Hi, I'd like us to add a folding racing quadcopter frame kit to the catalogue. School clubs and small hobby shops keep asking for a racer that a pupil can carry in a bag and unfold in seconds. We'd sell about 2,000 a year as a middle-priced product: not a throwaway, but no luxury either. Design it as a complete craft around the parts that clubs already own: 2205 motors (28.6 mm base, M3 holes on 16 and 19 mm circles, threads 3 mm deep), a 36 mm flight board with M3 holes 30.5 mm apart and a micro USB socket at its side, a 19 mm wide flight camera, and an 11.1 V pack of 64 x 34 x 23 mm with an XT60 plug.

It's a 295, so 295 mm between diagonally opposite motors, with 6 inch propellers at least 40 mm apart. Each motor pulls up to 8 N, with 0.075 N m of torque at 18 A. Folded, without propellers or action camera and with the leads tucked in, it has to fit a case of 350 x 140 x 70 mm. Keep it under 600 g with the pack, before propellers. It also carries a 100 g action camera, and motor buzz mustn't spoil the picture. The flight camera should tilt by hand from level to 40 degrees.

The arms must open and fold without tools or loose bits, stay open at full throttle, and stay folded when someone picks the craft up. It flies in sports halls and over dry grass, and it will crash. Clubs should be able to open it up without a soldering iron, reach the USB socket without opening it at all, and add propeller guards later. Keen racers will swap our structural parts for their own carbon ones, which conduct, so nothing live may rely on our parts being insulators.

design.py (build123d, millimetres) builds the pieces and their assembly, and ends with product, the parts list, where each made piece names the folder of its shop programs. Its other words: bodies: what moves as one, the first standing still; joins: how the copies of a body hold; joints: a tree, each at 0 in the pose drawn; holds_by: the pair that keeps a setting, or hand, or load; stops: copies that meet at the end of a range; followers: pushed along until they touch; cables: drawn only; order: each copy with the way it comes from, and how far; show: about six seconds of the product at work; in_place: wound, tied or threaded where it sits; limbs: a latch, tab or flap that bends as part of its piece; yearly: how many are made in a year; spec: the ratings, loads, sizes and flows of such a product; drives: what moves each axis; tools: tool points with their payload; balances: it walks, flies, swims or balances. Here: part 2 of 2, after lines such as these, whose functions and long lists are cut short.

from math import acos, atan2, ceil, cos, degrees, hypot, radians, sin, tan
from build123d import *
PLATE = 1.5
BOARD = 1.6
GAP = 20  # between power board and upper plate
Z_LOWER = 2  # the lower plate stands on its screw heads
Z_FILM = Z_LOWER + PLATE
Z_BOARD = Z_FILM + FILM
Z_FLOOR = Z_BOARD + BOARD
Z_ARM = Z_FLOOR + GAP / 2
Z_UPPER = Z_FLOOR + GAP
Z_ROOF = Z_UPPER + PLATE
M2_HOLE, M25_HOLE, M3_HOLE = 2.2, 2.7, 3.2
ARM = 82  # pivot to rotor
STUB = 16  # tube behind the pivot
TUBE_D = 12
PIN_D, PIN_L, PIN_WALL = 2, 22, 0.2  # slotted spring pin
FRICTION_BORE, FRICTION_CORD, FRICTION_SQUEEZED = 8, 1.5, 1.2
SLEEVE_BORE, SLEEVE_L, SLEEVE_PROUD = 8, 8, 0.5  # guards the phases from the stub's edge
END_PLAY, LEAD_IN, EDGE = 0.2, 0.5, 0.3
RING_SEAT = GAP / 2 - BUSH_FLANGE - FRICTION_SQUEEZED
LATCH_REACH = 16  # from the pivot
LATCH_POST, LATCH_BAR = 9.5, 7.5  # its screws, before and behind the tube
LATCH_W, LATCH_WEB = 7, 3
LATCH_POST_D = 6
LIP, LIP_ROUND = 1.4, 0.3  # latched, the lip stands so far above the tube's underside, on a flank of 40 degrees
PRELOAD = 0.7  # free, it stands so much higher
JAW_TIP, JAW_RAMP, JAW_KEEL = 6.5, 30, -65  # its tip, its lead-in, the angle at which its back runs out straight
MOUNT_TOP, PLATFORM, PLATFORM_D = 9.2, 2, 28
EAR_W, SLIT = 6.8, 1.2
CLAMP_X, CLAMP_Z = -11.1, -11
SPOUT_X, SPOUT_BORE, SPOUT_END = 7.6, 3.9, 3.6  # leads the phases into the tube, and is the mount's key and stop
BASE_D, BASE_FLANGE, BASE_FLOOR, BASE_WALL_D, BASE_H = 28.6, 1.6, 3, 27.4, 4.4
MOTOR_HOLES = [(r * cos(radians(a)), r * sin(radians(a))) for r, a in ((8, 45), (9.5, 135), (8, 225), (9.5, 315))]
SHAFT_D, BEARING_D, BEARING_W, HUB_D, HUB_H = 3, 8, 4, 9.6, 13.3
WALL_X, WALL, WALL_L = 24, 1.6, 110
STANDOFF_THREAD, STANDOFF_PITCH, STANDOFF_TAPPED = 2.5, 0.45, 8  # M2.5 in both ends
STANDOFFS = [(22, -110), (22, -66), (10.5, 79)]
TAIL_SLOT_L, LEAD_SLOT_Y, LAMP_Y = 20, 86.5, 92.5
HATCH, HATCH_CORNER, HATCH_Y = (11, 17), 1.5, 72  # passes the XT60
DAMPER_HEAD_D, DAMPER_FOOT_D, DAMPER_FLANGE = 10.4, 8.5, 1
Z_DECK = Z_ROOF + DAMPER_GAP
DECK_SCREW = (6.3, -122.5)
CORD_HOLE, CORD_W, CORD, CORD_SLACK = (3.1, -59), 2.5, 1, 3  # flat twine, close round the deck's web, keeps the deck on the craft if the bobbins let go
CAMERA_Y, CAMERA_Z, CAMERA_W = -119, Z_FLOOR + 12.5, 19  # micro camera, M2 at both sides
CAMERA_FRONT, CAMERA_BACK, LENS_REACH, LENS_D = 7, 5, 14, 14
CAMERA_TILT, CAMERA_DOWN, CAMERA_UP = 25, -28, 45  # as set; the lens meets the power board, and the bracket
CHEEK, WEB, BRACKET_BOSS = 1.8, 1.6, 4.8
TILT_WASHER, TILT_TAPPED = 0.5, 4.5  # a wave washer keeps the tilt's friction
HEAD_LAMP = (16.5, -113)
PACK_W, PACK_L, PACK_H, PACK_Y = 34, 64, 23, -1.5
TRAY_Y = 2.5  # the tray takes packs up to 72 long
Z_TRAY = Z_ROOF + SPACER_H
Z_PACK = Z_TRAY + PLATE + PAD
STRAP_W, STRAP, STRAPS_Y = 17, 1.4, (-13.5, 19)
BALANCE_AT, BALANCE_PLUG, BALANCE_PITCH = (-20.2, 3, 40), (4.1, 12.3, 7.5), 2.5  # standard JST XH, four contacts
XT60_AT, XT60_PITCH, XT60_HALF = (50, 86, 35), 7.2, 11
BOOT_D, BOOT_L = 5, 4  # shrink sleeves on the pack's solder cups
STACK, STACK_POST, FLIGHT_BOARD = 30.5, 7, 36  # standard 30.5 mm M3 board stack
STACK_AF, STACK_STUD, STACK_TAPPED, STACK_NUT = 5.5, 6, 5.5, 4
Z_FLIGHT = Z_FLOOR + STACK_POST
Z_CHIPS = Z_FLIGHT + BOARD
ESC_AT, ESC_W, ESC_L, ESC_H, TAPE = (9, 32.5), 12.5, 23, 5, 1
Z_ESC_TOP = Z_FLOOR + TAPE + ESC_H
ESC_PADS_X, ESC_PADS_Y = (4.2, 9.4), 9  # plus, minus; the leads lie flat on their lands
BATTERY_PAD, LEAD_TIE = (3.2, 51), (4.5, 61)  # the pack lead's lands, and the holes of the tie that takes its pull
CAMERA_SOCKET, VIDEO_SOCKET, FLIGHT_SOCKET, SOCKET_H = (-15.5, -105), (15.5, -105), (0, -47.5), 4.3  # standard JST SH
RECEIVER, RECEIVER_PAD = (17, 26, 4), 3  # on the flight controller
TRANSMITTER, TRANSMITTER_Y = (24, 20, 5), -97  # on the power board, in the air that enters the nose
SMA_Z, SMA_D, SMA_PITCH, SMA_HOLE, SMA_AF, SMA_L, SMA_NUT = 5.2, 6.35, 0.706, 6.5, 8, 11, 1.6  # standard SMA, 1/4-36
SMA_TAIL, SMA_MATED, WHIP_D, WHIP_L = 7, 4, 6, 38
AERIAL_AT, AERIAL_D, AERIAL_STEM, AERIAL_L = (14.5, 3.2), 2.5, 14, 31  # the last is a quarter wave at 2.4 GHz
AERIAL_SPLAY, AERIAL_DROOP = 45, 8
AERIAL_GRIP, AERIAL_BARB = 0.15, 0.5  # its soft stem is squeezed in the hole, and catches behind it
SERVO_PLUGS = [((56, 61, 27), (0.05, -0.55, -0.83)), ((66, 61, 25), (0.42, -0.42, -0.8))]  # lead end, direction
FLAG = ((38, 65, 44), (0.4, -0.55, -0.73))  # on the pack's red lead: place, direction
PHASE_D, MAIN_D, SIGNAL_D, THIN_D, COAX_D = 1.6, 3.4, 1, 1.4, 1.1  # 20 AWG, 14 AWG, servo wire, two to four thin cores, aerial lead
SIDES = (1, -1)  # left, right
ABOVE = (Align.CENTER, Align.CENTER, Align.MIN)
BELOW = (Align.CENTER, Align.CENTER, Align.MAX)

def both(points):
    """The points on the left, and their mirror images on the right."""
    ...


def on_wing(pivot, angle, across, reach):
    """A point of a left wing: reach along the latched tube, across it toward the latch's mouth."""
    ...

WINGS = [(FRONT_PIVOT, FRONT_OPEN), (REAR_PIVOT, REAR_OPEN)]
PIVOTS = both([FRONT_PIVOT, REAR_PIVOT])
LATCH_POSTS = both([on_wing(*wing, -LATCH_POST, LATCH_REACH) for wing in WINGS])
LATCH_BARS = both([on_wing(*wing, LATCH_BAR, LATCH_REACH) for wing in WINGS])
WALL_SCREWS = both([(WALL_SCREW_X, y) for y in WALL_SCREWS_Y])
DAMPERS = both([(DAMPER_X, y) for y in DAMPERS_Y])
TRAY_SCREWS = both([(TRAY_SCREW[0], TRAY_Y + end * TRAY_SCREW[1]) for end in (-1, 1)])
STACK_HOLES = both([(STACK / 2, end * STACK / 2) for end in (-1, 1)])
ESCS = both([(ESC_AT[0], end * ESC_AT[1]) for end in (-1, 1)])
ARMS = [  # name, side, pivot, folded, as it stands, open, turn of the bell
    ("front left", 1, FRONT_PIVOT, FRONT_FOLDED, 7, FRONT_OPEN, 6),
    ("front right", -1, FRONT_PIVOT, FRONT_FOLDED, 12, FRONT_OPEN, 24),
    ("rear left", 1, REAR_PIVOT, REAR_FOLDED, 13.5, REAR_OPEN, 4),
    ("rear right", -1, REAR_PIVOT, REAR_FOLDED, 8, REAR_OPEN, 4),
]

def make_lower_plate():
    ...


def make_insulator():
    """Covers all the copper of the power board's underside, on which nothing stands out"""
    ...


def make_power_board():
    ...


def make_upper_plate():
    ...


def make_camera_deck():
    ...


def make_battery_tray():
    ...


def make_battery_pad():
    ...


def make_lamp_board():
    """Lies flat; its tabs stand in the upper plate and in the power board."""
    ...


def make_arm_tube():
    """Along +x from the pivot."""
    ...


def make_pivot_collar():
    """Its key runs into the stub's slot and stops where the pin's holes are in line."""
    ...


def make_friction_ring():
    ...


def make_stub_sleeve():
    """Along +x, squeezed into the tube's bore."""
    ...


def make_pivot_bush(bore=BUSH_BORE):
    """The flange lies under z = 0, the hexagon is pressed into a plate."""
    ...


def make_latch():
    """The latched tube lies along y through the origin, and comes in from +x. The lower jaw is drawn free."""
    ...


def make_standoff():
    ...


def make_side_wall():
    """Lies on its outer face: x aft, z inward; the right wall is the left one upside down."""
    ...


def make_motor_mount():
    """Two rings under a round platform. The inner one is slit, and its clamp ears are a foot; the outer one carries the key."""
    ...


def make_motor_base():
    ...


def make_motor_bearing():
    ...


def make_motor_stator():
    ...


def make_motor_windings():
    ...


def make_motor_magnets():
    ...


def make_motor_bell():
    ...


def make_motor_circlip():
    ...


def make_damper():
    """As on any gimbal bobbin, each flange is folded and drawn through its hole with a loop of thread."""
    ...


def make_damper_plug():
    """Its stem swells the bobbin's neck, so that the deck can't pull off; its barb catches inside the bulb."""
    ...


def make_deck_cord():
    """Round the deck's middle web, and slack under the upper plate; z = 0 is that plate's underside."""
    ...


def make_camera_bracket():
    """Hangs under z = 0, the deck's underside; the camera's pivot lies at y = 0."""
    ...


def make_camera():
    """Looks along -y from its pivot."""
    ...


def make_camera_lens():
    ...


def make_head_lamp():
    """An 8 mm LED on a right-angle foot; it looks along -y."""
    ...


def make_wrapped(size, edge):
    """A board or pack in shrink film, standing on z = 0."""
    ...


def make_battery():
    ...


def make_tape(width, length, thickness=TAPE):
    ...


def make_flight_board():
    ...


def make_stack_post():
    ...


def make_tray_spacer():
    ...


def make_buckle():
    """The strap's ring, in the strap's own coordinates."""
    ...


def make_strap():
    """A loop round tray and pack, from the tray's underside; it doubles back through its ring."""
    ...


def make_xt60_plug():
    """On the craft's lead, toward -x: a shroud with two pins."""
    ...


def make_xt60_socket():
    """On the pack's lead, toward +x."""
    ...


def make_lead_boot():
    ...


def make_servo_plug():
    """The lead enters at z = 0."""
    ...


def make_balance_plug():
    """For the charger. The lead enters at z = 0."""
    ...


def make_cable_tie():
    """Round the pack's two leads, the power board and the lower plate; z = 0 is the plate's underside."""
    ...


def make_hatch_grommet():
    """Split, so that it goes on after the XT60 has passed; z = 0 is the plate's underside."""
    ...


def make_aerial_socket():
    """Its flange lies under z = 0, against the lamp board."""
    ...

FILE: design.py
def make_aerial_nut():
    with BuildPart() as nut:
        with BuildSketch():
            RegularPolygon(SMA_AF / 2, 6, major_radius=False)
        extrude(amount=SMA_NUT)
        Hole(SMA_D / 2)
    return nut.part


def make_video_aerial():
    """A sleeve dipole; its coupling nut opens at z = 0."""
    with BuildPart() as aerial:
        Cylinder(WHIP_D / 2, WHIP_L, align=ABOVE)
        fillet(aerial.edges().group_by(Axis.Z)[-1], WHIP_D / 3)
        Cylinder(SMA_AF / 2 + 0.3, 2 * SMA_MATED, align=ABOVE)
        Cylinder(SMA_D / 2, SMA_MATED, align=ABOVE, mode=Mode.SUBTRACT)
    return aerial.part


def make_control_aerial():
    """Its barb is pushed through the lamp board, up to the collar at z = 0; the whip leans toward +x."""
    splay = radians(AERIAL_SPLAY)
    with BuildPart() as aerial:
        with BuildLine(Plane.XZ):
            FilletPolyline((0, 0), (0, AERIAL_STEM), (AERIAL_L * sin(splay), AERIAL_STEM + AERIAL_L * cos(splay)), radius=2 * AERIAL_D)
        with BuildSketch():
            Circle(AERIAL_D / 2)
        sweep()
        Cylinder(AERIAL_D / 2 + 0.8, 2, align=ABOVE)
        Cylinder(AERIAL_D / 2 + AERIAL_GRIP, BOARD, align=BELOW)
        with Locations((0, 0, -BOARD)):
            Cone(AERIAL_D / 2 - EDGE, AERIAL_D / 2 + AERIAL_BARB, BOARD, align=BELOW)
    return aerial.part


def make_lead_flag():
    """Folded round a lead that runs along x; it hangs along z."""
    with BuildPart() as flag:
        with BuildSketch(Plane.YZ):
            Rectangle(0.4, 23, align=(Align.CENTER, Align.MIN))
            Circle(MAIN_D / 2 + 0.25)
            Circle(MAIN_D / 2, mode=Mode.SUBTRACT)
        extrude(amount=4.5, both=True)
    return flag.part


# ---- Fasteners

def make_screw(d, length, head_d, head_h, key, button=False):
    with BuildPart() as screw:
        Cylinder(head_d / 2, head_h, align=ABOVE)
        fillet(screw.edges().group_by(Axis.Z)[-1], head_h - 0.3 if button else 0.2)
        Cylinder(d / 2, length, align=BELOW)
        chamfer(screw.edges().group_by(Axis.Z)[0], d / 8)
        with BuildSketch(Plane.XY.offset(head_h)):
            RegularPolygon(key / 2, 6, major_radius=False)
        extrude(amount=-0.6 * head_h, mode=Mode.SUBTRACT)
    return screw.part


def make_lock_nut(d, across_flats, hexagon_h, height):
    with BuildPart() as nut:
        with BuildSketch():
            RegularPolygon(across_flats / 2, 6, major_radius=False)
        extrude(amount=hexagon_h)
        Cylinder(across_flats / 2 - 0.15, height, align=ABOVE)  # holds the nylon ring
        fillet(nut.edges().group_by(Axis.Z)[-1], 0.3)
        Hole(d / 2)
    return nut.part


def make_tilt_washer():
    with BuildPart() as washer:
        Cylinder(2.5, TILT_WASHER, align=ABOVE)
        Hole(M2_HOLE / 2)
    return washer.part


def make_pivot_pin():
    with BuildPart() as pin:
        Cylinder(PIN_D / 2, PIN_L, align=ABOVE)
        chamfer(pin.edges().filter_by(GeomType.CIRCLE), 0.75 * PIN_WALL)
        Hole(PIN_D / 2 - PIN_WALL)
        with Locations((PIN_D / 2, 0)):
            Box(PIN_D, PIN_WALL, PIN_L, align=ABOVE, mode=Mode.SUBTRACT)  # the slot faces along the tube, away from the wires
    return pin.part


# ---- Places

def upright(points, z):
    return [Location((x, y, z)) for x, y in points]


def inverted(points, z):
    return [Location((x, y, z), (180, 0, 0)) for x, y in points]


ARM_AT = [Location((side * x, y, Z_ARM), (0, 0, 90 - side * angle)) for _, side, (x, y), _, angle, _, _ in ARMS]
MOUNT_AT = [arm * Pos(ARM, 0, 0) for arm in ARM_AT]
MOTOR_AT = [mount * Pos(0, 0, MOUNT_TOP) for mount in MOUNT_AT]
BELL_AT = [motor * Rot(0, 0, arm[-1]) for motor, arm in zip(MOTOR_AT, ARMS)]
LATCH_AT = [Location((side * x, y, Z_ARM), (0, 0, 90 + side * (90 - angle))) for pivot, angle in WINGS for x, y in [on_wing(pivot, angle, 0, LATCH_REACH)] for side in SIDES]
CAMERA_AT = Location((0, CAMERA_Y, CAMERA_Z), (-CAMERA_TILT, 0, 0))
CHEEK_AT = [CAMERA_AT * Rot(0, side * 90, 0) * Pos(0, 0, CAMERA_W / 2 + CHEEK) for side in SIDES]
TAIL_FACE = LAMP_Y + BOARD / 2
SMA_AT = Location((0, TAIL_FACE - BOARD, Z_FLOOR + SMA_Z), (-90, 0, 0))
AERIALS_AT = [Location((side * AERIAL_AT[0], TAIL_FACE, Z_FLOOR + AERIAL_AT[1]), (-90, 0, 90 - side * (90 - AERIAL_DROOP))) for side in SIDES]
BOOTS_AT = [Location(XT60_AT) * Location((XT60_HALF, pole * XT60_PITCH / 2, 0), (0, 90, 0)) for pole in (1, -1)]
SERVO_PLUG_AT = [Plane(at, Vector(way).cross(Vector(0.5, -0.5, 0.7)), way).location for at, way in SERVO_PLUGS]
FLAG_AT = Plane(FLAG[0], Vector(0.5, -0.5, 0.7).cross(Vector(FLAG[1])), FLAG[1]).location

if __name__ == "__main__":
    tube, collar, pin, bush, latch, mount = make_arm_tube(), make_pivot_collar(), make_pivot_pin(), make_pivot_bush(), make_latch(), make_motor_mount()
    base, bearing, stator, windings = make_motor_base(), make_motor_bearing(), make_motor_stator(), make_motor_windings()
    bell, magnets, circlip = make_motor_bell(), make_motor_magnets(), make_motor_circlip()
    wall, standoff, damper, plug, spacer, post = make_side_wall(), make_standoff(), make_damper(), make_damper_plug(), make_tray_spacer(), make_stack_post()
    controller, controller_tape = make_wrapped((ESC_W, ESC_L, ESC_H), 1), make_tape(10, 20)
    friction_ring, sleeve, aerial, boot = make_friction_ring(), make_stub_sleeve(), make_control_aerial(), make_lead_boot()
    lamp, strap, buckle, servo_plug = make_head_lamp(), make_strap(), make_buckle(), make_servo_plug()
    long_screw, latch_screw, short_screw, deck_screw, clamp_screw, tilt_screw = [make_screw(2, length, 3.8, 2, 1.5) for length in (8, 7, 5, 6, 10, 6)]
    standoff_screw, tray_screw = [make_screw(2.5, length, 4.7, 1.4, 1.5, button=True) for length in (8, 10)]
    motor_screw, stack_screw = [make_screw(3, length, 5.7, 1.65, 2, button=True) for length in (5, 8)]
    clamp_nut, tray_nut, lock_nut, tilt_washer = make_lock_nut(2, 4, 1.6, 2.2), make_lock_nut(2.5, 5, 2, 2.75), make_lock_nut(3, 5.5, 2.4, STACK_NUT), make_tilt_washer()
    clamps = [at * Pos(CLAMP_X, 0, CLAMP_Z) * Rot(90 * arm[1], 0, 0) for at, arm in zip(MOUNT_AT, ARMS)]
    assembly = Compound(children=[
        Location((0, 0, Z_LOWER)) * make_lower_plate(),  # Lower plate-1
        Location((0, 0, Z_FILM)) * make_insulator(),  # Insulator-1
        Location((0, 0, Z_BOARD)) * make_power_board(),  # Power board-1
        Location((0, 0, Z_UPPER)) * make_upper_plate(),  # Upper plate-1
        *[Plane((side * WALL_X, 0, Z_ARM), (0, 1, 0), (-side, 0, 0)).location * wall for side in SIDES],  # Side wall
        *[at * standoff for at in upright(both(STANDOFFS), Z_FLOOR)],  # Standoff
        *[at * latch for at in LATCH_AT],  # Latch
        *[at * bush for at in inverted(PIVOTS, Z_FLOOR) + upright(PIVOTS, Z_UPPER)],  # Pivot bush
        *[at * tube for at in ARM_AT],  # Arm tube
        *[at * collar for at in ARM_AT],  # Pivot collar
        *[at * Pos(0, 0, -PIN_L / 2) * pin for at in ARM_AT],  # Pivot pin
        *[at * Pos(0, 0, side * (RING_SEAT + FRICTION_SQUEEZED / 2)) * friction_ring for at in ARM_AT for side in SIDES],  # Friction ring
        *[at * Pos(-STUB - SLEEVE_PROUD, 0, 0) * sleeve for at in ARM_AT],  # Stub sleeve
        *[at * mount for at in MOUNT_AT],  # Motor mount
        *[at * Pos(0, 0, EAR_W / 2) * clamp_screw for at in clamps],  # Clamp screw
        *[at * Pos(0, 0, -EAR_W / 2) * Rot(180, 0, 0) * clamp_nut for at in clamps],  # Clamp nut
        *[at * base for at in MOTOR_AT],  # Motor base
        *[at * Pos(0, 0, z) * bearing for at in MOTOR_AT for z in (0, HUB_H - BEARING_W)],  # Motor bearing
        *[at * stator for at in MOTOR_AT],  # Motor stator
        *[at * windings for at in MOTOR_AT],  # Motor windings
        *[at * bell for at in BELL_AT],  # Motor bell
        *[at * magnets for at in BELL_AT],  # Motor magnets
        *[at * circlip for at in BELL_AT],  # Motor circlip
        *[at * hole * motor_screw for at in MOTOR_AT for hole in inverted(MOTOR_HOLES, -PLATFORM)],  # Motor screw
        *[at * long_screw for at in inverted(WALL_SCREWS, Z_LOWER) + upright(WALL_SCREWS, Z_ROOF)],  # Body screw
        *[at * latch_screw for at in inverted(LATCH_POSTS, Z_LOWER) + upright(LATCH_POSTS, Z_ROOF)],  # Latch screw
        *[at * short_screw for at in upright(LATCH_BARS, Z_ROOF)],  # Short screw
        *[at * deck_screw for at in upright(both([DECK_SCREW]), Z_DECK + PLATE)],  # Deck screw
        *[at * standoff_screw for at in inverted(both(STANDOFFS), Z_LOWER) + upright(both(STANDOFFS), Z_ROOF)],  # Standoff screw
        *[at * damper for at in upright(DAMPERS, Z_ROOF)],  # Damper
        *[at * plug for at in upright(DAMPERS, Z_DECK + PLATE + DAMPER_FLANGE)],  # Damper plug
        Location((0, 0, Z_DECK)) * make_camera_deck(),  # Camera deck-1
        Location((0, CORD_HOLE[1], Z_UPPER)) * make_deck_cord(),  # Deck cord-1
        Location((0, CAMERA_Y, Z_DECK)) * make_camera_bracket(),  # Camera bracket-1
        CAMERA_AT * make_camera(),  # Camera-1
        CAMERA_AT * make_camera_lens(),  # Camera lens-1
        *[at * tilt_washer for at in CHEEK_AT],  # Tilt washer
        *[at * Pos(0, 0, TILT_WASHER) * tilt_screw for at in CHEEK_AT],  # Tilt screw
        *[at * lamp for at in upright(both([HEAD_LAMP]), Z_FLOOR)],  # Head lamp
        Location((0, LAMP_Y - BOARD / 2, Z_ARM), (-90, 0, 0)) * make_lamp_board(),  # Lamp board-1
        SMA_AT * make_aerial_socket(),  # Aerial socket-1
        SMA_AT * Pos(0, 0, BOARD) * make_aerial_nut(),  # Aerial nut-1
        SMA_AT * Pos(0, 0, SMA_L - SMA_MATED) * make_video_aerial(),  # Video aerial-1
        *[at * aerial for at in AERIALS_AT],  # Control aerial
        *[at * post for at in upright(STACK_HOLES, Z_FLOOR)],  # Stack post
        *[at * stack_screw for at in inverted(STACK_HOLES, Z_LOWER)],  # Stack screw
        Location((0, 0, Z_FLIGHT)) * make_flight_board(),  # Flight controller-1
        *[at * controller_tape for at in upright(ESCS, Z_FLOOR)],  # Controller tape
        *[at * controller for at in upright(ESCS, Z_FLOOR + TAPE)],  # Speed controller
        Location((0, 0, Z_CHIPS)) * make_tape(15, 24, RECEIVER_PAD),  # Receiver pad-1
        Location((0, 0, Z_CHIPS + RECEIVER_PAD)) * make_wrapped(RECEIVER, 0.8),  # Receiver-1
        Location((0, TRANSMITTER_Y, Z_FLOOR)) * make_tape(20, 15),  # Radio tape-1
        Location((0, TRANSMITTER_Y, Z_FLOOR + TAPE)) * make_wrapped(TRANSMITTER, 1),  # Video transmitter-1
        *[at * spacer for at in upright(TRAY_SCREWS, Z_ROOF)],  # Tray spacer
        Location((0, TRAY_Y, Z_TRAY)) * make_battery_tray(),  # Battery tray-1
        *[at * tray_screw for at in upright(TRAY_SCREWS, Z_TRAY + PLATE)],  # Tray screw
        *[at * Rot(0, 0, 30) * tray_nut for at in inverted(TRAY_SCREWS, Z_UPPER)],  # Tray nut
        *[at * lock_nut for at in upright(STACK_HOLES, Z_CHIPS)],  # Lock nut
        Location((0, TRAY_Y, Z_TRAY + PLATE)) * make_battery_pad(),  # Battery pad-1
        Location((0, PACK_Y, Z_PACK)) * make_battery(),  # Battery-1
        *[Location((0, y, Z_TRAY)) * strap for y in STRAPS_Y],  # Strap
        *[Location((0, y, Z_TRAY)) * buckle for y in STRAPS_Y],  # Strap ring
        Location(XT60_AT) * make_xt60_plug(),  # Power plug-1
        Location(XT60_AT) * make_xt60_socket(),  # Battery plug-1
        BOOTS_AT[0] * boot,  # Red boot-1
        BOOTS_AT[1] * boot,  # Black boot-1
        Location((0, LEAD_TIE[1], Z_LOWER)) * make_cable_tie(),  # Cable tie-1
        Location((0, HATCH_Y, Z_UPPER)) * make_hatch_grommet(),  # Hatch grommet-1
        Location(BALANCE_AT) * make_balance_plug(),  # Balance plug-1
        *[at * servo_plug for at in SERVO_PLUG_AT],  # Servo plug
        FLAG_AT * make_lead_flag(),  # Lead flag-1
    ])


# ---- Wiring
# Pack rail: 3-cell lithium polymer, 11.1 V, 82 A at most; the motors take 72 A peak, through the XT60 pair (14 AWG) and the power board's planes.
#   Each motor (18 A peak): its own 20 A speed controller, fed by two 18 AWG leads, three 20 AWG phases through the arm,
#   and a signal lead from the flight controller. Video transmitter: 0.2 A from the board's filtered socket, behind a 0.5 A resettable fuse.
# 5 V rail: step-down converter on the power board, 1 A, behind a 1 A resettable fuse. Flight controller (gyroscope, accelerometer, pack voltage,
#   on/off output for the self-oscillating buzzer) by a four-core lead, receiver through the flight controller, head lamps on the board, camera by a two-core lead,
#   lamp board through its soldered corner joints.
# As is usual on racers, the motors' path has no fuse and the pack no protection board: the buzzer warns of a low pack, which is charged off the craft,
#   cell by cell, through its balance plug. No stop button: the radio disarms the motors, signal loss cuts the throttle, the XT60 isolates the pack.
# The loose leads at the tail hang where a propeller would turn; for flight they are tied down through the tail's slots.
# The thin leads have two to four cores and end in keyed JST SH plugs, the aerial leads in IPEX plugs; each is drawn as one plain cable
# No two of the power board's sockets are alike: camera 2 contacts (5 V), video transmitter 3 (11.1 V, the third empty), flight controller 4
RED, BLACK, ORANGE, BROWN, YELLOW, GREY = [f"{colour} rubber" for colour in ("#d8342c", "black", "#e8852a", "#4a2a1c", "#e5c23c", "grey")]
UP, DOWN = (0, 0, 1), (0, 0, -1)
AFT, AHEAD = (0, 1, 0), (0, -1, 0)
BEND = 3.2  # radius of a bend, in diameters


def cable(d, finish, *points):
    """Points are (place, direction) on the frame, or (body, place, direction)."""
    points = [p if len(p) == 3 else ("frame", *p) for p in points]
    return {"d": d, "finish": finish, "through": [[body, [round(v, 2) for v in at], [round(v, 3) for v in Vector(way).normalized()]] for body, at, way in points]}


def draped(start, places, end, shift=(0, 0, 0)):
    """A free run through places, between two (place, direction) ends."""
    line = [Vector(p) for p in (start[0], *places, end[0])]
    middle = [(b, (b - a).normalized() + (c - b).normalized()) for a, b, c in zip(line, line[1:], line[2:])]
    return [(Vector(at) + Vector(shift), way) for at, way in (start, *middle, end)]


def bent(d, *corners):
    """A run of straights through the corners, joined by bends of a little over three diameters, or more where they turn little."""
    line = [Vector(corner) for corner in corners]
    run = [(line[0], line[1] - line[0])]
    for before, here, after in zip(line, line[1:], line[2:]):
        way, on = (here - before).normalized(), (after - here).normalized()
        turn, inward = acos(way.dot(on)), (on - way * way.dot(on)).normalized()
        radius, steps = max(BEND * d, d / tan(turn / 2)), ceil(turn / radians(50))
        start = here - way * radius * tan(turn / 2)
        for a in (turn * k / steps for k in range(steps + 1)):
            run.append((start + (way * sin(a) + inward * (1 - cos(a))) * radius, way * cos(a) + inward * sin(a)))
    return [*run, (line[-1], line[-1] - line[-2])]


def lead(d, finish, *corners):
    return cable(d, finish, *bent(d, *corners))


def phase(index, lane):
    """From the motor's base down the spout into the tube, past the pin, out of the stub and on to the controller."""
    name, side, pivot = ARMS[index][:3]
    step, inboard = lane * (PHASE_D + 0.2), side * 2.4
    x, y, z = {-1: (0.95, 0, -3), 0: (-0.48, 0.82, -1.4), 1: (-0.48, -0.82, -1.4)}[lane]  # three in a triangle in the spout
    x, y = ARM + SPOUT_X + x, side * y
    corners = [(x, y, MOUNT_TOP + BASE_FLOOR), (x, y, z), (ARM - 10, y, z), (ARM / 2, y + inboard / 3, step), (12, inboard, step)]
    corners += [(4 - STUB, inboard, step)] if pivot[1] > 0 else [(-STUB - 6, inboard, step), (-STUB - 6, inboard + side * 6, step)]
    on_arm = [(f"{name} arm", (ARM_AT[index] * Pos(at)).position, (Rot(ARM_AT[index].orientation) * Pos(way)).position) for at, way in bent(PHASE_D, *corners)]
    far = ESC_AT[1] + ESC_L / 2
    if pivot[1] < 0:
        return cable(PHASE_D, BLACK, *on_arm, ((side * (ESC_AT[0] + 1.8 * step), -far, Z_ESC_TOP - 1.2), (0, 1, -0.35)))
    # Behind, a loop lies along the wall and over the controller; it rolls 9 mm aft as the arm opens.
    wall, pad, high = WALL_X - 4.3, ESC_AT[0] + {-1: 0, 0: 3.2, 1: -3.2}[lane], Z_ARM + step - 0.8
    loop = [(wall, 36, high), (wall, 23, high), (ESC_AT[0], 23, high), (ESC_AT[0], 31, high), (pad, 39.5, Z_ESC_TOP + PHASE_D / 2), (pad, far - 1, Z_ESC_TOP + PHASE_D / 2)]
    return cable(PHASE_D, BLACK, *on_arm, *bent(PHASE_D, *[(side * x, y, z) for x, y, z in loop]))


def controller_leads(x, y):
    side, end = (1 if x > 0 else -1), (1 if y > 0 else -1)
    inner = y - end * ESC_L / 2
    power = [cable(1.9, colour, ((side * (pad + 1), inner, Z_FLOOR + TAPE + 1.5), (0, -end, 0)), ((side * pad, end * ESC_PADS_Y, Z_FLOOR + 0.7), (0, -end, -0.1)))
             for pad, colour in zip(ESC_PADS_X, (RED, BLACK))]
    landing = (side * (RECEIVER[0] / 2 + 2), end * 12)
    return [*power, lead(SIGNAL_D, "white rubber", (x, inner + end, Z_ESC_TOP), (x, inner + end, Z_CHIPS + 5), (*landing, Z_CHIPS + 5), (*landing, Z_CHIPS))]


def servo_lead(index, start_x, places):
    """Three cores from the flight controller's aft socket, under the upper plate and up through the first tail slot, to a loose plug."""
    at, way = SERVO_PLUGS[index]
    socket_x, high = 0.55 * start_x, Z_UPPER - 2.6
    inside = bent(SIGNAL_D, (socket_x, 15.8, Z_CHIPS + 2.9), (socket_x, 15.8, high), (start_x, 50, high), (start_x, LEAD_SLOT_Y, high), (start_x, LEAD_SLOT_Y, Z_ROOF))[:-1]
    across = (Rot(SERVO_PLUG_AT[index].orientation) * Pos(1, 0, 0)).position
    leads = []
    for lane, colour in zip((-1, 0, 1), (BROWN, RED, ORANGE if index == 0 else YELLOW)):
        run = draped(((start_x, LEAD_SLOT_Y, Z_ROOF), UP), places, (at, way))
        shifts = [Vector(lane * SIGNAL_D, 0, 0), *[Vector(0.6, 0.75, 0.2) * lane * SIGNAL_D for _ in places], across * lane * 2.54 * (1 if across.X > 0 else -1)]
        leads.append(cable(SIGNAL_D, colour, *[(p + shifts[0], w) for p, w in inside], *[(p + s, w) for (p, w), s in zip(run, shifts)]))
    return leads


def balance_core(lane):
    """From the pack's end, over the right side of the rear strap."""
    places = [(-20 - 0.6 * lane, 35 + 0.8 * lane, 45), (-23 - 0.7 * lane, 24 + lane, 50.5), (-21 - 0.7 * lane, 12, 45)]
    plug = Vector(BALANCE_AT) - Vector(0, lane * BALANCE_PITCH, 0)
    return cable(SIGNAL_D, BLACK, *draped(((-11 + 1.2 * lane, PACK_END, 43), (-0.5, 1, 0)), places, (plug, DOWN)))


def camera_lead(finish, x, *corners):
    """From the camera's back, with a bow of slack for its tilt."""
    back = ("camera", (CAMERA_AT * Pos(x, CAMERA_BACK, 6)).position, (Rot(CAMERA_AT.orientation) * Pos(AFT)).position)
    return cable(THIN_D, finish, back, *bent(THIN_D, *corners))


def xt60_pole(end, pole):
    return Vector(XT60_AT) + Vector(end * XT60_HALF, pole * XT60_PITCH / 2, 0)


def main_lead(finish, side, *corners):
    """Flat on its land, through the tie, and up through the middle of the hatch to the XT60."""
    return lead(MAIN_D, finish, (side * BATTERY_PAD[0], BATTERY_PAD[1] - 3, Z_FLAT), (side * MAIN_D / 2, LEAD_TIE[1] - 3, Z_FLAT), *corners, xt60_pole(-1, -side))


def pack_lead(finish, start, places, pole):
    run = draped(start, places, (xt60_pole(1, pole) + Vector(BOOT_L, 0, 0), (-1, 0, 0)))
    return cable(MAIN_D, finish, *run, (xt60_pole(1, pole), (-1, 0, 0)))


def control_coax(side):
    """From the receiver down to the power board, under the stub's swing, into the aerial's stem."""
    x, z, low = side * AERIAL_AT[0], Z_FLOOR + AERIAL_AT[1], Z_FLOOR + COAX_D / 2 + 0.2
    return lead(COAX_D, GREY, (side * 7, RECEIVER[1] / 2, Z_RECEIVER), (side * 7, 17, Z_RECEIVER), (side * 1.5, 27, Z_RECEIVER - 1), (side * 1.5, 43, Z_ESC_TOP + 1.5),
                (side * 10, 53, low), (x, 66, low), (x, 82, low), (x, 87, z), (x, TAIL_FACE - 2 * BOARD, z))


PACK_END, Z_RECEIVER, Z_TRANSMITTER = PACK_Y + PACK_L / 2, Z_CHIPS + RECEIVER_PAD + RECEIVER[2] / 2, Z_FLOOR + TAPE + TRANSMITTER[2]
Z_FLAT, Z_PLUGGED = Z_FLOOR + MAIN_D / 2, Z_FLOOR + SOCKET_H
cables = [
    *[phase(index, lane) for index in range(4) for lane in (-1, 0, 1)],
    *[wire for at in ESCS for wire in controller_leads(*at)],
    pack_lead(RED, ((12, PACK_END, 47), (0.7, 1, -0.1)), [(23, 41, 45), (32, 53, 43), FLAG[0], (44, 79, 44), (54, 86, 44.5), (65, 88.5, 44), (69.5, 89.3, 39.5)], 1),
    pack_lead(BLACK, ((12, PACK_END, 36), (1, 0.7, 0)), [(25, 40, 38), (34, 49, 46.5), (39, 59, 50), (46, 68, 50), (56, 72, 47), (65, 74, 42), (70, 78, 38)], -1),
    main_lead(RED, -1, (-MAIN_D / 2, 74.5, Z_FLAT), (-MAIN_D / 2, 70.5, 36.5), (22, 89.6, 39.5), (32, 89.6, XT60_AT[2])),
    main_lead(BLACK, 1, (MAIN_D / 2, 74, Z_FLAT), (0.5, 75.5, 32.5), (28, 82.4, XT60_AT[2])),
    *[balance_core(lane) for lane in (-1.5, -0.5, 0.5, 1.5)],
    *servo_lead(0, -5.5, [(2, 86, 36), (19, 87, 44), (35, 81, 48), (47, 73, 46), (53, 68, 39)]),
    *servo_lead(1, 5.5, [(10, 88, 36), (23, 86.5, 47), (38, 78.5, 52.5), (51, 77, 46), (59, 71, 37)]),
    lead(THIN_D, BLACK, (*FLIGHT_SOCKET, Z_PLUGGED), (*FLIGHT_SOCKET, Z_CHIPS + 6), (0, -15.8, Z_CHIPS + 6), (0, -15.8, Z_CHIPS)),  # 5 V, pack voltage, buzzer
    *[lead(SIGNAL_D, colour, (-RECEIVER[0] / 2, y, Z_RECEIVER + 0.5), (-15.8, y, Z_RECEIVER + 2.5), (-15.8, y, Z_CHIPS + 2.9)) for y, colour in ((-1.2, BROWN), (0, RED), (1.2, ORANGE))],  # receiver
    lead(THIN_D, RED, (*VIDEO_SOCKET, Z_PLUGGED), (*VIDEO_SOCKET, Z_TRANSMITTER + 5), (6, -104, Z_TRANSMITTER + 5), (6, -104, Z_TRANSMITTER)),  # video supply
    camera_lead(YELLOW, 2, (2, -99, 18), (2, -91, 18), (2, -91, Z_TRANSMITTER)),  # video
    camera_lead(RED, -2, (-2, -99, 19), (-2, -91, 20), (CAMERA_SOCKET[0], -91, 20), (*CAMERA_SOCKET, 20), (*CAMERA_SOCKET, Z_PLUGGED)),  # camera supply
    *[control_coax(side) for side in SIDES],
    lead(COAX_D, GREY, (-9, -90, Z_TRANSMITTER + COAX_D / 2), (-9, -85, Z_TRANSMITTER + COAX_D / 2), (-13, -77, Z_FLOOR + 2), (-17, -70, Z_FLOOR + 1), (-17, -24, Z_FLOOR + 1),
         (-20.3, -16, Z_FLOOR + 1), (-20.3, 16, Z_FLOOR + 1), (-17, 24, Z_FLOOR + 1), (-17, 52, Z_FLOOR + 2.4), (-5, 72, Z_FLOOR + 2.6), (-5, 78, Z_FLOOR + 3.5), (0, 82, Z_FLOOR + SMA_Z), (0, TAIL_FACE - BOARD - SMA_TAIL, Z_FLOOR + SMA_Z)),  # video aerial
]


# ---- Product

def copies(name, first, last=None):
    return [f"{name}-{n}" for n in range(first, (last or first) + 1)]


def made(name, material, finish, **more):
    return {name: {"folder": name.lower().replace(" ", "_"), "material": material, "finish": finish, **more}}


def bought(name, sold_as, material, finish, grams, **more):
    return {name: {"bought": sold_as, "material": material, "finish": finish, "grams": grams, **more}}


def standard(name, sold_as):
    return {name: {"bought": sold_as, "finish": "blackened steel"}}


def thread(male, d, pitch, start, end):
    return {"male": male, "d": d, "pitch": pitch, "from": list(start), "to": list(end)}


def forming_screw(name, length):
    return bought(name, f"socket head thread-forming screw for plastics 2 x {length}", "steel", "blackened steel", round(0.14 + 0.02 * length, 2), threads=[thread(True, 2, -0.8, (0, 0, 0), (0, 0, -length))])


def put(names, way=UP, travel=30, **more):
    return {"put": names, "from": [round(v, 4) for v in way], "travel": travel, **more}


def heading(at, way):
    return tuple((Rot(at.orientation) * Pos(way)).position)


def motor_parts(n):
    return [*copies("Motor base", n), *copies("Motor bearing", 2 * n - 1, 2 * n), *copies("Motor stator", n), *copies("Motor windings", n)], [*copies("Motor bell", n), *copies("Motor magnets", n), *copies("Motor circlip", n)]


def arm_steps(n):
    at, side = ARM_AT[n - 1], ARMS[n - 1][1]
    head = [put(copies("Motor mount", n)), put(sum(motor_parts(n), [])), put(copies("Motor screw", 4 * n - 3, 4 * n), DOWN)]
    return [put(copies("Arm tube", n)), put(copies("Pivot collar", n), heading(at, (-1, 0, 0))), put(copies("Pivot pin", n)),
            put(copies("Friction ring", 2 * n - 1)), put(copies("Friction ring", 2 * n), DOWN), put(copies("Stub sleeve", n), heading(at, (-1, 0, 0))),
            {"group": f"motor {n}", "steps": head}, put([f"@motor {n}"], heading(at, (1, 0, 0)), 40),
            put(copies("Clamp screw", n), heading(at, (0, -side, 0)), 15), put(copies("Clamp nut", n), heading(at, (0, side, 0)), 15)]


CARBON, BLUE = "#2f3034 plastic", "#1db2dc plastic"
LAMINATE = "phenolic laminate"
MOTOR = "brushless outrunner motor 2205, 2300 KV, 11.1 V 18 A, shaft M5"
CAMERA = "micro FPV camera 19 x 19 with M12 lens, 5 to 17 V 1 W"
BATTERY_STRAP = "hook-and-loop battery strap 17 x 200 with ring"
PACK_PLUG = "XT60 socket with shrink sleeves, 60 A, 100 A peak"
NUMBERS = range(1, 5)
FOLDS = [f"{arm[0]} fold" for arm in ARMS]
ROTORS = [f"{arm[0]} rotor" for arm in ARMS]
SPIN = dict(zip(ROTORS, (-1, 1, 1, -1)))  # neighbours turn opposite ways
OPENED = {fold: arm[5] - arm[4] for fold, arm in zip(FOLDS, ARMS)}
JAW_ROOT, JAW_SWING = (-7.5, 0, -1), 10.5  # the tapered jaw bends all along its arc, as if about this point

product = {
    "name": "Folding racing quadcopter",
    "yearly": 2000,
    "pieces": {
        **made("Lower plate", LAMINATE, CARBON), **made("Upper plate", "FR4", CARBON), **made("Camera deck", LAMINATE, CARBON),
        **made("Battery tray", LAMINATE, CARBON), **made("Arm tube", LAMINATE, CARBON),
        **made("Power board", "FR4", "black"), **made("Lamp board", "FR4", "black"),
        **made("Side wall", "PA6", BLUE), **made("Latch", "acetal (POM)", BLUE), **made("Camera bracket", "PA6", BLUE), **made("Damper plug", "PA6", BLUE),
        **made("Pivot collar", "PA6-GF30", BLUE), **made("Motor mount", "PA6-GF30", BLUE), **made("Pivot bush", "acetal (POM)", BLUE),
        **made("Damper", "silicone", "black rubber"), **made("Battery pad", "foam", "black rubber"), **made("Insulator", "PET", "white plastic"),
        **bought("Standoff", "aluminium round standoff M2.5 x 20, outside 5, tapped at both ends", "aluminium", "black anodised", 0.85,
                 threads=[thread(False, STANDOFF_THREAD, STANDOFF_PITCH, (0, 0, z), (0, 0, abs(z - STANDOFF_TAPPED))) for z in (0, GAP)]),
        **bought("Motor base", MOTOR, "aluminium 7075", "black anodised", 3.6, threads=[thread(False, 3, 0.5, (x, y, 0), (x, y, BASE_FLOOR)) for x, y in MOTOR_HOLES]),
        **bought("Motor bearing", MOTOR, "steel", "steel", 0.7), **bought("Motor stator", MOTOR, "silicon steel", "dark grey paint", 5),
        **bought("Motor windings", MOTOR, "copper", "copper", 4.5), **bought("Motor magnets", MOTOR, "neodymium", "dark grey paint", 4),
        **bought("Motor bell", MOTOR, "aluminium and steel", "black anodised", 8.4),
        **bought("Motor circlip", MOTOR, "steel", "steel", 0.06),
        **bought("Camera", CAMERA, "ABS", "black plastic", 7, threads=[thread(False, 2, 0.4, (side * CAMERA_W / 2, 0, 0), (side * (CAMERA_W / 2 - TILT_TAPPED), 0, 0)) for side in SIDES]),
        **bought("Camera lens", CAMERA, "glass", "#c9cacc plastic", 2),
        **bought("Head lamp", "white diffused LED 8 mm on a right-angle foot, 3.1 V 20 mA", "epoxy", "#d8d8d8 plastic", 1),
        **bought("Flight controller", "flight controller 36 x 36 with gyroscope and accelerometer, 5 V 0.5 W", "FR4", "black plastic", 7),
        **bought("Speed controller", "brushless speed controller 20 A, 2 to 4 cells, in shrink sleeve", "FR4", "black plastic", 6),
        **bought("Receiver", "radio control receiver 2.4 GHz, 5 V 0.3 W", "FR4", "black plastic", 4),
        **bought("Video transmitter", "video transmitter 5.8 GHz 25 mW, 7 to 17 V 1 W", "FR4", "black plastic", 6),
        **bought("Control aerial", "2.4 GHz whip aerial in a TPE sheath, bent 45 degrees, barbed stem for a 2.5 hole, on an IPEX lead", "TPE", "black plastic", 0.7),
        **bought("Video aerial", "5.8 GHz dipole aerial with SMA plug", "ABS and brass", "black plastic", 3.5, threads=[thread(False, SMA_D, SMA_PITCH, (0, 0, 0), (0, 0, SMA_MATED))]),
        **bought("Aerial socket", "SMA bulkhead jack 1/4-36 on an IPEX lead", "brass", "gold", 3, threads=[thread(True, SMA_D, SMA_PITCH, (0, 0, 0), (0, 0, SMA_L))]),
        **bought("Aerial nut", "SMA panel nut 1/4-36, 8 across flats", "brass", "gold", 0.3, threads=[thread(False, SMA_D, SMA_PITCH, (0, 0, 0), (0, 0, SMA_NUT))]),
        **bought("Battery", "lithium polymer flight pack 3S 11.1 V 1100 mAh 75C", "lithium polymer", "#9a9ca1 plastic", 102),
        **bought("Power plug", "XT60 plug, 60 A, 100 A peak", "PA6 and brass", "#e9b83c plastic", 3.4),
        **bought("Battery plug", PACK_PLUG, "PA6 and brass", "#e9b83c plastic", 3.4),

        **bought("Red boot", PACK_PLUG, "polyolefin", RED, 0.05), **bought("Black boot", PACK_PLUG, "polyolefin", BLACK, 0.05),
        **bought("Hatch grommet", "oblong rubber grommet, split, for an 11 x 17 hole, 1.5 mm panel", "rubber", "black rubber", 0.2),
        **bought("Balance plug", "JST XH plug, 4 pins, 2.5 mm", "PA6", "white plastic", 0.3),
        **bought("Cable tie", "cable tie 2.5 x 100, nylon, 80 N", "pa66", "black plastic", 0.2, flexible=True),
        **bought("Deck cord", "braided polyester twine, flat band 2.5 x 1, 120 long", "fabric", "#232327 fabric", 0.2, flexible=True),
        **bought("Servo plug", "servo plug, 3 pins, 2.54 mm", "PA6", "black plastic", 0.4),
        **bought("Lead flag", "self-adhesive cable flag tag", "PET", "white plastic", 0.1),
        **bought("Strap", BATTERY_STRAP, "fabric", "#232327 fabric", 3), **bought("Strap ring", BATTERY_STRAP, "acetal (POM)", "black plastic", 0.4),
        **bought("Controller tape", "double-sided foam tape pad 10 x 20 x 1", "foam", "grey rubber", 0.1),
        **bought("Radio tape", "double-sided foam tape pad 15 x 20 x 1", "foam", "grey rubber", 0.1),
        **bought("Receiver pad", "double-sided foam tape pad 15 x 24 x 3", "foam", "grey rubber", 0.2),
        **bought("Stack post", "male-female hexagon standoff M3 x 7 + 6, 5.5 across flats, nylon", "PA6", "black plastic", 0.2,
                 threads=[thread(False, 3, 0.5, (0, 0, 0), (0, 0, STACK_TAPPED)), thread(True, 3, 0.5, (0, 0, STACK_POST), (0, 0, STACK_POST + STACK_STUD))]),
        **bought("Tray spacer", "aluminium round spacer M2.5 x 3, plain, outside 5", "aluminium", "black anodised", 0.11),
        **forming_screw("Body screw", 8), **forming_screw("Latch screw", 7), **forming_screw("Deck screw", 6),
        **forming_screw("Short screw", 5),  # it only locates the upper jaw, which the thrust presses against the plate
        # The tilt screws float on their washers and go in dry: liquid locks crack the camera's case.
        **bought("Tilt screw", "socket head cap screw M2 x 6 with nylon locking patch", "steel", "blackened steel", 0.26, threads=[thread(True, 2, 0.4, (0, 0, 0), (0, 0, -6))]),
        **standard("Clamp screw", "ISO4762 M2x10"), **standard("Clamp nut", "ISO10511 M2"),
        **standard("Standoff screw", "ISO7380 M2.5x8"), **standard("Motor screw", "ISO7380 M3x5"), **standard("Stack screw", "ISO7380 M3x8"),
        **standard("Tray screw", "ISO7380 M2.5x10"), **standard("Tray nut", "ISO10511 M2.5"),
        **bought("Lock nut", "all-nylon self-locking hexagon nut M3, 5.5 across flats, for nylon studs", "PA6", "black plastic", 0.07, threads=[thread(False, 3, 0.5, (0, 0, 0), (0, 0, STACK_NUT))]),
        **bought("Tilt washer", "wave spring washer 5 x 2.2 x 0.1, three waves, free height 0.9, 20 N", "spring steel", "blackened steel", 0.01, flexible=True),
        "Friction ring": {"bought": f"ORING {FRICTION_BORE}x{FRICTION_CORD}", "finish": "black rubber"},
        **bought("Stub sleeve", "silicone sleeve, bore 8, wall 1.2, 8 long", "silicone", "black rubber", 0.3),
        **bought("Pivot pin", f"slotted spring pin ISO 13337 {PIN_D} x {PIN_L}, light duty, 1.5 kN", "spring steel", "blackened steel", 0.19, flexible=True),
    },
    "bodies": {
        "frame": ["Lower plate-1"],
        **{f"{arm[0]} arm": [*[f"{name}-{n}" for name in ("Arm tube", "Pivot collar", "Pivot pin", "Stub sleeve", "Motor mount", "Clamp screw", "Clamp nut")], *motor_parts(n)[0],
                             *copies("Motor screw", 4 * n - 3, 4 * n), *copies("Friction ring", 2 * n - 1, 2 * n)] for n, arm in zip(NUMBERS, ARMS)},
        **{f"{arm[0]} bell": motor_parts(n)[1] for n, arm in zip(NUMBERS, ARMS)},
        "camera": ["Camera-1", "Camera lens-1", *copies("Tilt screw", 1, 2)],
    },
    "joins": [
        *[[f"Pivot pin-{n}", f"Pivot collar-{n}", "press"] for n in NUMBERS],
        *[[f"Pivot bush-{n}", "Power board-1" if n <= 4 else "Upper plate-1", "press"] for n in range(1, 9)],
        *[[f"Stub sleeve-{n}", f"Arm tube-{n}", "press"] for n in NUMBERS],
        *[[f"Motor mount-{n}", f"Arm tube-{n}", "clamp"] for n in NUMBERS],
        *[[f"Damper-{n}", plate, "snap"] for n in NUMBERS for plate in ("Upper plate-1", "Camera deck-1")],  # buttoned in by their rubber flanges
        *[[f"Damper plug-{n}", f"Damper-{n}", "press"] for n in NUMBERS],
        *[[f"Controller tape-{n}", other, "glue"] for n in NUMBERS for other in ("Power board-1", f"Speed controller-{n}")],
        *[["Radio tape-1", other, "glue"] for other in ("Power board-1", "Video transmitter-1")],
        *[["Receiver pad-1", other, "glue"] for other in ("Flight controller-1", "Receiver-1")],
        *[[aerial, "Lamp board-1", "snap"] for aerial in copies("Control aerial", 1, 2)],
        *[[lamp, "Power board-1", "solder"] for lamp in (*copies("Head lamp", 1, 2), "Lamp board-1")],
        ["Battery pad-1", "Battery tray-1", "glue"],
        ["Camera lens-1", "Camera-1", "press"],
        *[[strap, other, "tie"] for strap in copies("Strap", 1, 2) for other in ("Battery-1", "Battery tray-1")],  # closed by hook and loop
        ["Cable tie-1", "Lower plate-1", "tie"],
        ["Deck cord-1", "Camera deck-1", "tie"],  # it hangs slack in the upper plate's holes
        ["Hatch grommet-1", "Upper plate-1", "snap"],
        ["Battery plug-1", "Power plug-1", "press"],  # plugged in by hand, held by its sprung contacts
    ],
    "joints": [
        # Open, an arm is held by its latch; anywhere else by its friction rings.
        *[{"name": fold, "type": "hinge", "on": "frame", "moves": f"{name} arm", "at": list(at.position), "axis": [0, 0, -side],
           "range": [round(folded - angle, 2), opened - angle], "holds_by": [f"Latch-{n}", f"Arm tube-{n}"]}
          for n, fold, at, (name, side, _, folded, angle, opened, _) in zip(NUMBERS, FOLDS, ARM_AT, ARMS)],
        *[{"name": rotor, "type": "hinge", "on": f"{arm[0]} arm", "moves": f"{arm[0]} bell", "at": list(at.position), "axis": [0, 0, 1]} for rotor, at, arm in zip(ROTORS, MOTOR_AT, ARMS)],
        # The wave washers press the bracket's cheeks on the camera, which a finger tilts.
        {"name": "camera tilt", "type": "hinge", "on": "frame", "moves": "camera", "at": [0, CAMERA_Y, CAMERA_Z], "axis": [-1, 0, 0],
         "range": [CAMERA_DOWN - CAMERA_TILT, CAMERA_UP - CAMERA_TILT], "holds_by": ["Camera bracket-1", "Camera-1"]},
    ],
    "stops": [
        *[{"joint": fold, "at": OPENED[fold], "between": [f"Arm tube-{n}", f"Latch-{n}"]} for n, fold in zip(NUMBERS, FOLDS)],
        *[{"joint": fold, "at": round(arm[3] - arm[4], 2), "between": [f"Motor mount-{n}", f"Side wall-{n}"] if n < 3 else [f"Arm tube-{n}", "Lamp board-1"]} for n, fold, arm in zip(NUMBERS, FOLDS, ARMS)],
    ],
    "limbs": [{"name": f"{arm[0]} jaw", "of": f"Latch-{n}", "box": [[LATCH_POST_D / 2 - LATCH_POST + 0.1, -LATCH_W, 1.5 - GAP / 2], [JAW_TIP + 1, LATCH_W, LIP + PRELOAD + 0.4 - TUBE_D / 2]],
               "at": list((at * Pos(JAW_ROOT)).position), "axis": list(heading(at, (0, 1, 0))), "range": [0, JAW_SWING]} for n, arm, at in zip(NUMBERS, ARMS, LATCH_AT)],
    "followers": [{"joint": f"{arm[0]} jaw", "between": [f"{arm[0]} jaw", f"Arm tube-{n}"], "toward": -1} for n, arm in zip(NUMBERS, ARMS)],
    # 2300 KV on 11.1 V: 25,500 rpm unloaded, 4.15 mN m per ampere, 12 A steady and 18 A peak
    "drives": [{"joint": rotor, "by": [f"Motor stator-{n}", f"Motor magnets-{n}"], "rated": 0.05, "peak": 0.075, "speed": 153000} for n, rotor in zip(NUMBERS, ROTORS)],
    "tools": [{"on": "Camera deck-1", "at": [0, -88, Z_DECK + PLATE], "payload_kg": 0.1}],
    "balances": True,  # it flies on four 6 inch propellers, which are fitted after unfolding and are not drawn
    "cables": cables,
    "order": [
        # The controllers' and the pack's leads are soldered to the power board before it is laid on the insulator.
        {"group": "board", "steps": [
            put(["Power board-1"]), put(copies("Pivot bush", 1, 4)), put(copies("Head lamp", 1, 2)), put(copies("Controller tape", 1, 4)), put(copies("Speed controller", 1, 4)),
            {"group": "tail", "steps": [
                put(["Lamp board-1"]), put(["Aerial socket-1"], AHEAD, 20), put(["Aerial nut-1"], AFT, 20)]},
            put(["@tail"]), put(copies("Control aerial", 1, 2), AFT, 10),  # their soft stems go in once the corner joints are soldered
            put(["Radio tape-1"]), put(["Video transmitter-1"])]},
        put(["Lower plate-1"]), put(["Insulator-1"]), put(["@board"]),
        put(copies("Stack post", 1, 4)), put(copies("Stack screw", 1, 4), DOWN), {"put": ["Cable tie-1"], "in_place": "tied"},
        put(["Flight controller-1"]), put(copies("Lock nut", 1, 4)), put(["Receiver pad-1"]), put(["Receiver-1"]),
        put(copies("Standoff", 1, 6)), put(copies("Standoff screw", 1, 6), DOWN),
        put(copies("Side wall", 1, 2)), put(copies("Body screw", 1, 8), DOWN),
        put(copies("Latch", 1, 4)), put(copies("Latch screw", 1, 4), DOWN),
        *[step for n in NUMBERS for step in ({"group": f"arm {n}", "steps": arm_steps(n)}, put([f"@arm {n}"], UP, 40))],
        {"group": "roof", "steps": [
            put(["Upper plate-1"]), put(copies("Pivot bush", 5, 8), DOWN), put(copies("Tray spacer", 1, 4)), put(["Battery tray-1"]),
            put(copies("Tray screw", 1, 4)), put(copies("Tray nut", 1, 4), DOWN), put(["Battery pad-1"]), put(copies("Damper", 1, 4))]},
        put(["@roof"], UP, 45), put(copies("Body screw", 9, 16)), put(copies("Latch screw", 5, 8)), put(copies("Short screw", 1, 4)), put(copies("Standoff screw", 7, 12)),
        put(["Hatch grommet-1"]),
        {"group": "deck", "steps": [
            put(["Camera bracket-1"]), put(["Camera-1", "Camera lens-1"], DOWN),
            *[put([f"{name}-{n}"], (side, 0, 0), 15) for n, side in enumerate(SIDES, 1) for name in ("Tilt washer", "Tilt screw")],
            put(["Camera deck-1"]), put(copies("Deck screw", 1, 2))]},
        {"put": ["@deck"], "path": [[0, 0, 3.5], [0, -40, 0]]}, put(copies("Damper plug", 1, 4)),
        {"put": ["Deck cord-1"], "in_place": "tied"},  # threaded through the upper plate on the bench, crossed under the deck's web and knotted over it here
        put(["Video aerial-1"], AFT, 15),
        put(["Battery-1"]), put(copies("Strap ring", 1, 2)), {"put": copies("Strap", 1, 2), "in_place": "wound"},
        put(["Power plug-1"]), put(["Battery plug-1", "Red boot-1", "Black boot-1"], (1, 0, 0), 15),
        put(["Balance plug-1"]), put(copies("Servo plug", 1, 2)), put(["Lead flag-1"]),
    ],
    "show": [
        {"move": {fold: OPENED[fold] for fold in FOLDS[:2]}, "seconds": 1.3},
        {"move": {fold: OPENED[fold] for fold in FOLDS[2:]}, "seconds": 1},
        {"move": {"camera tilt": CAMERA_UP - CAMERA_TILT}, "seconds": 0.5},
        {"light": True, "seconds": 0.4},
        {"move": {rotor: way * 2880 for rotor, way in SPIN.items()}, "seconds": 3, "steady": True},
    ],
    "spec": {
        "grams": 510,
        "volts": 11.1,
        "mates": [["Flight controller-1", "holes 30.5"]],
        "loads": [{"on": f"Motor mount-{n}", "newtons": 8, "way": [0, 0, 1], "at": list(MOTOR_AT[n - 1].position)} for n in NUMBERS],
    },
}
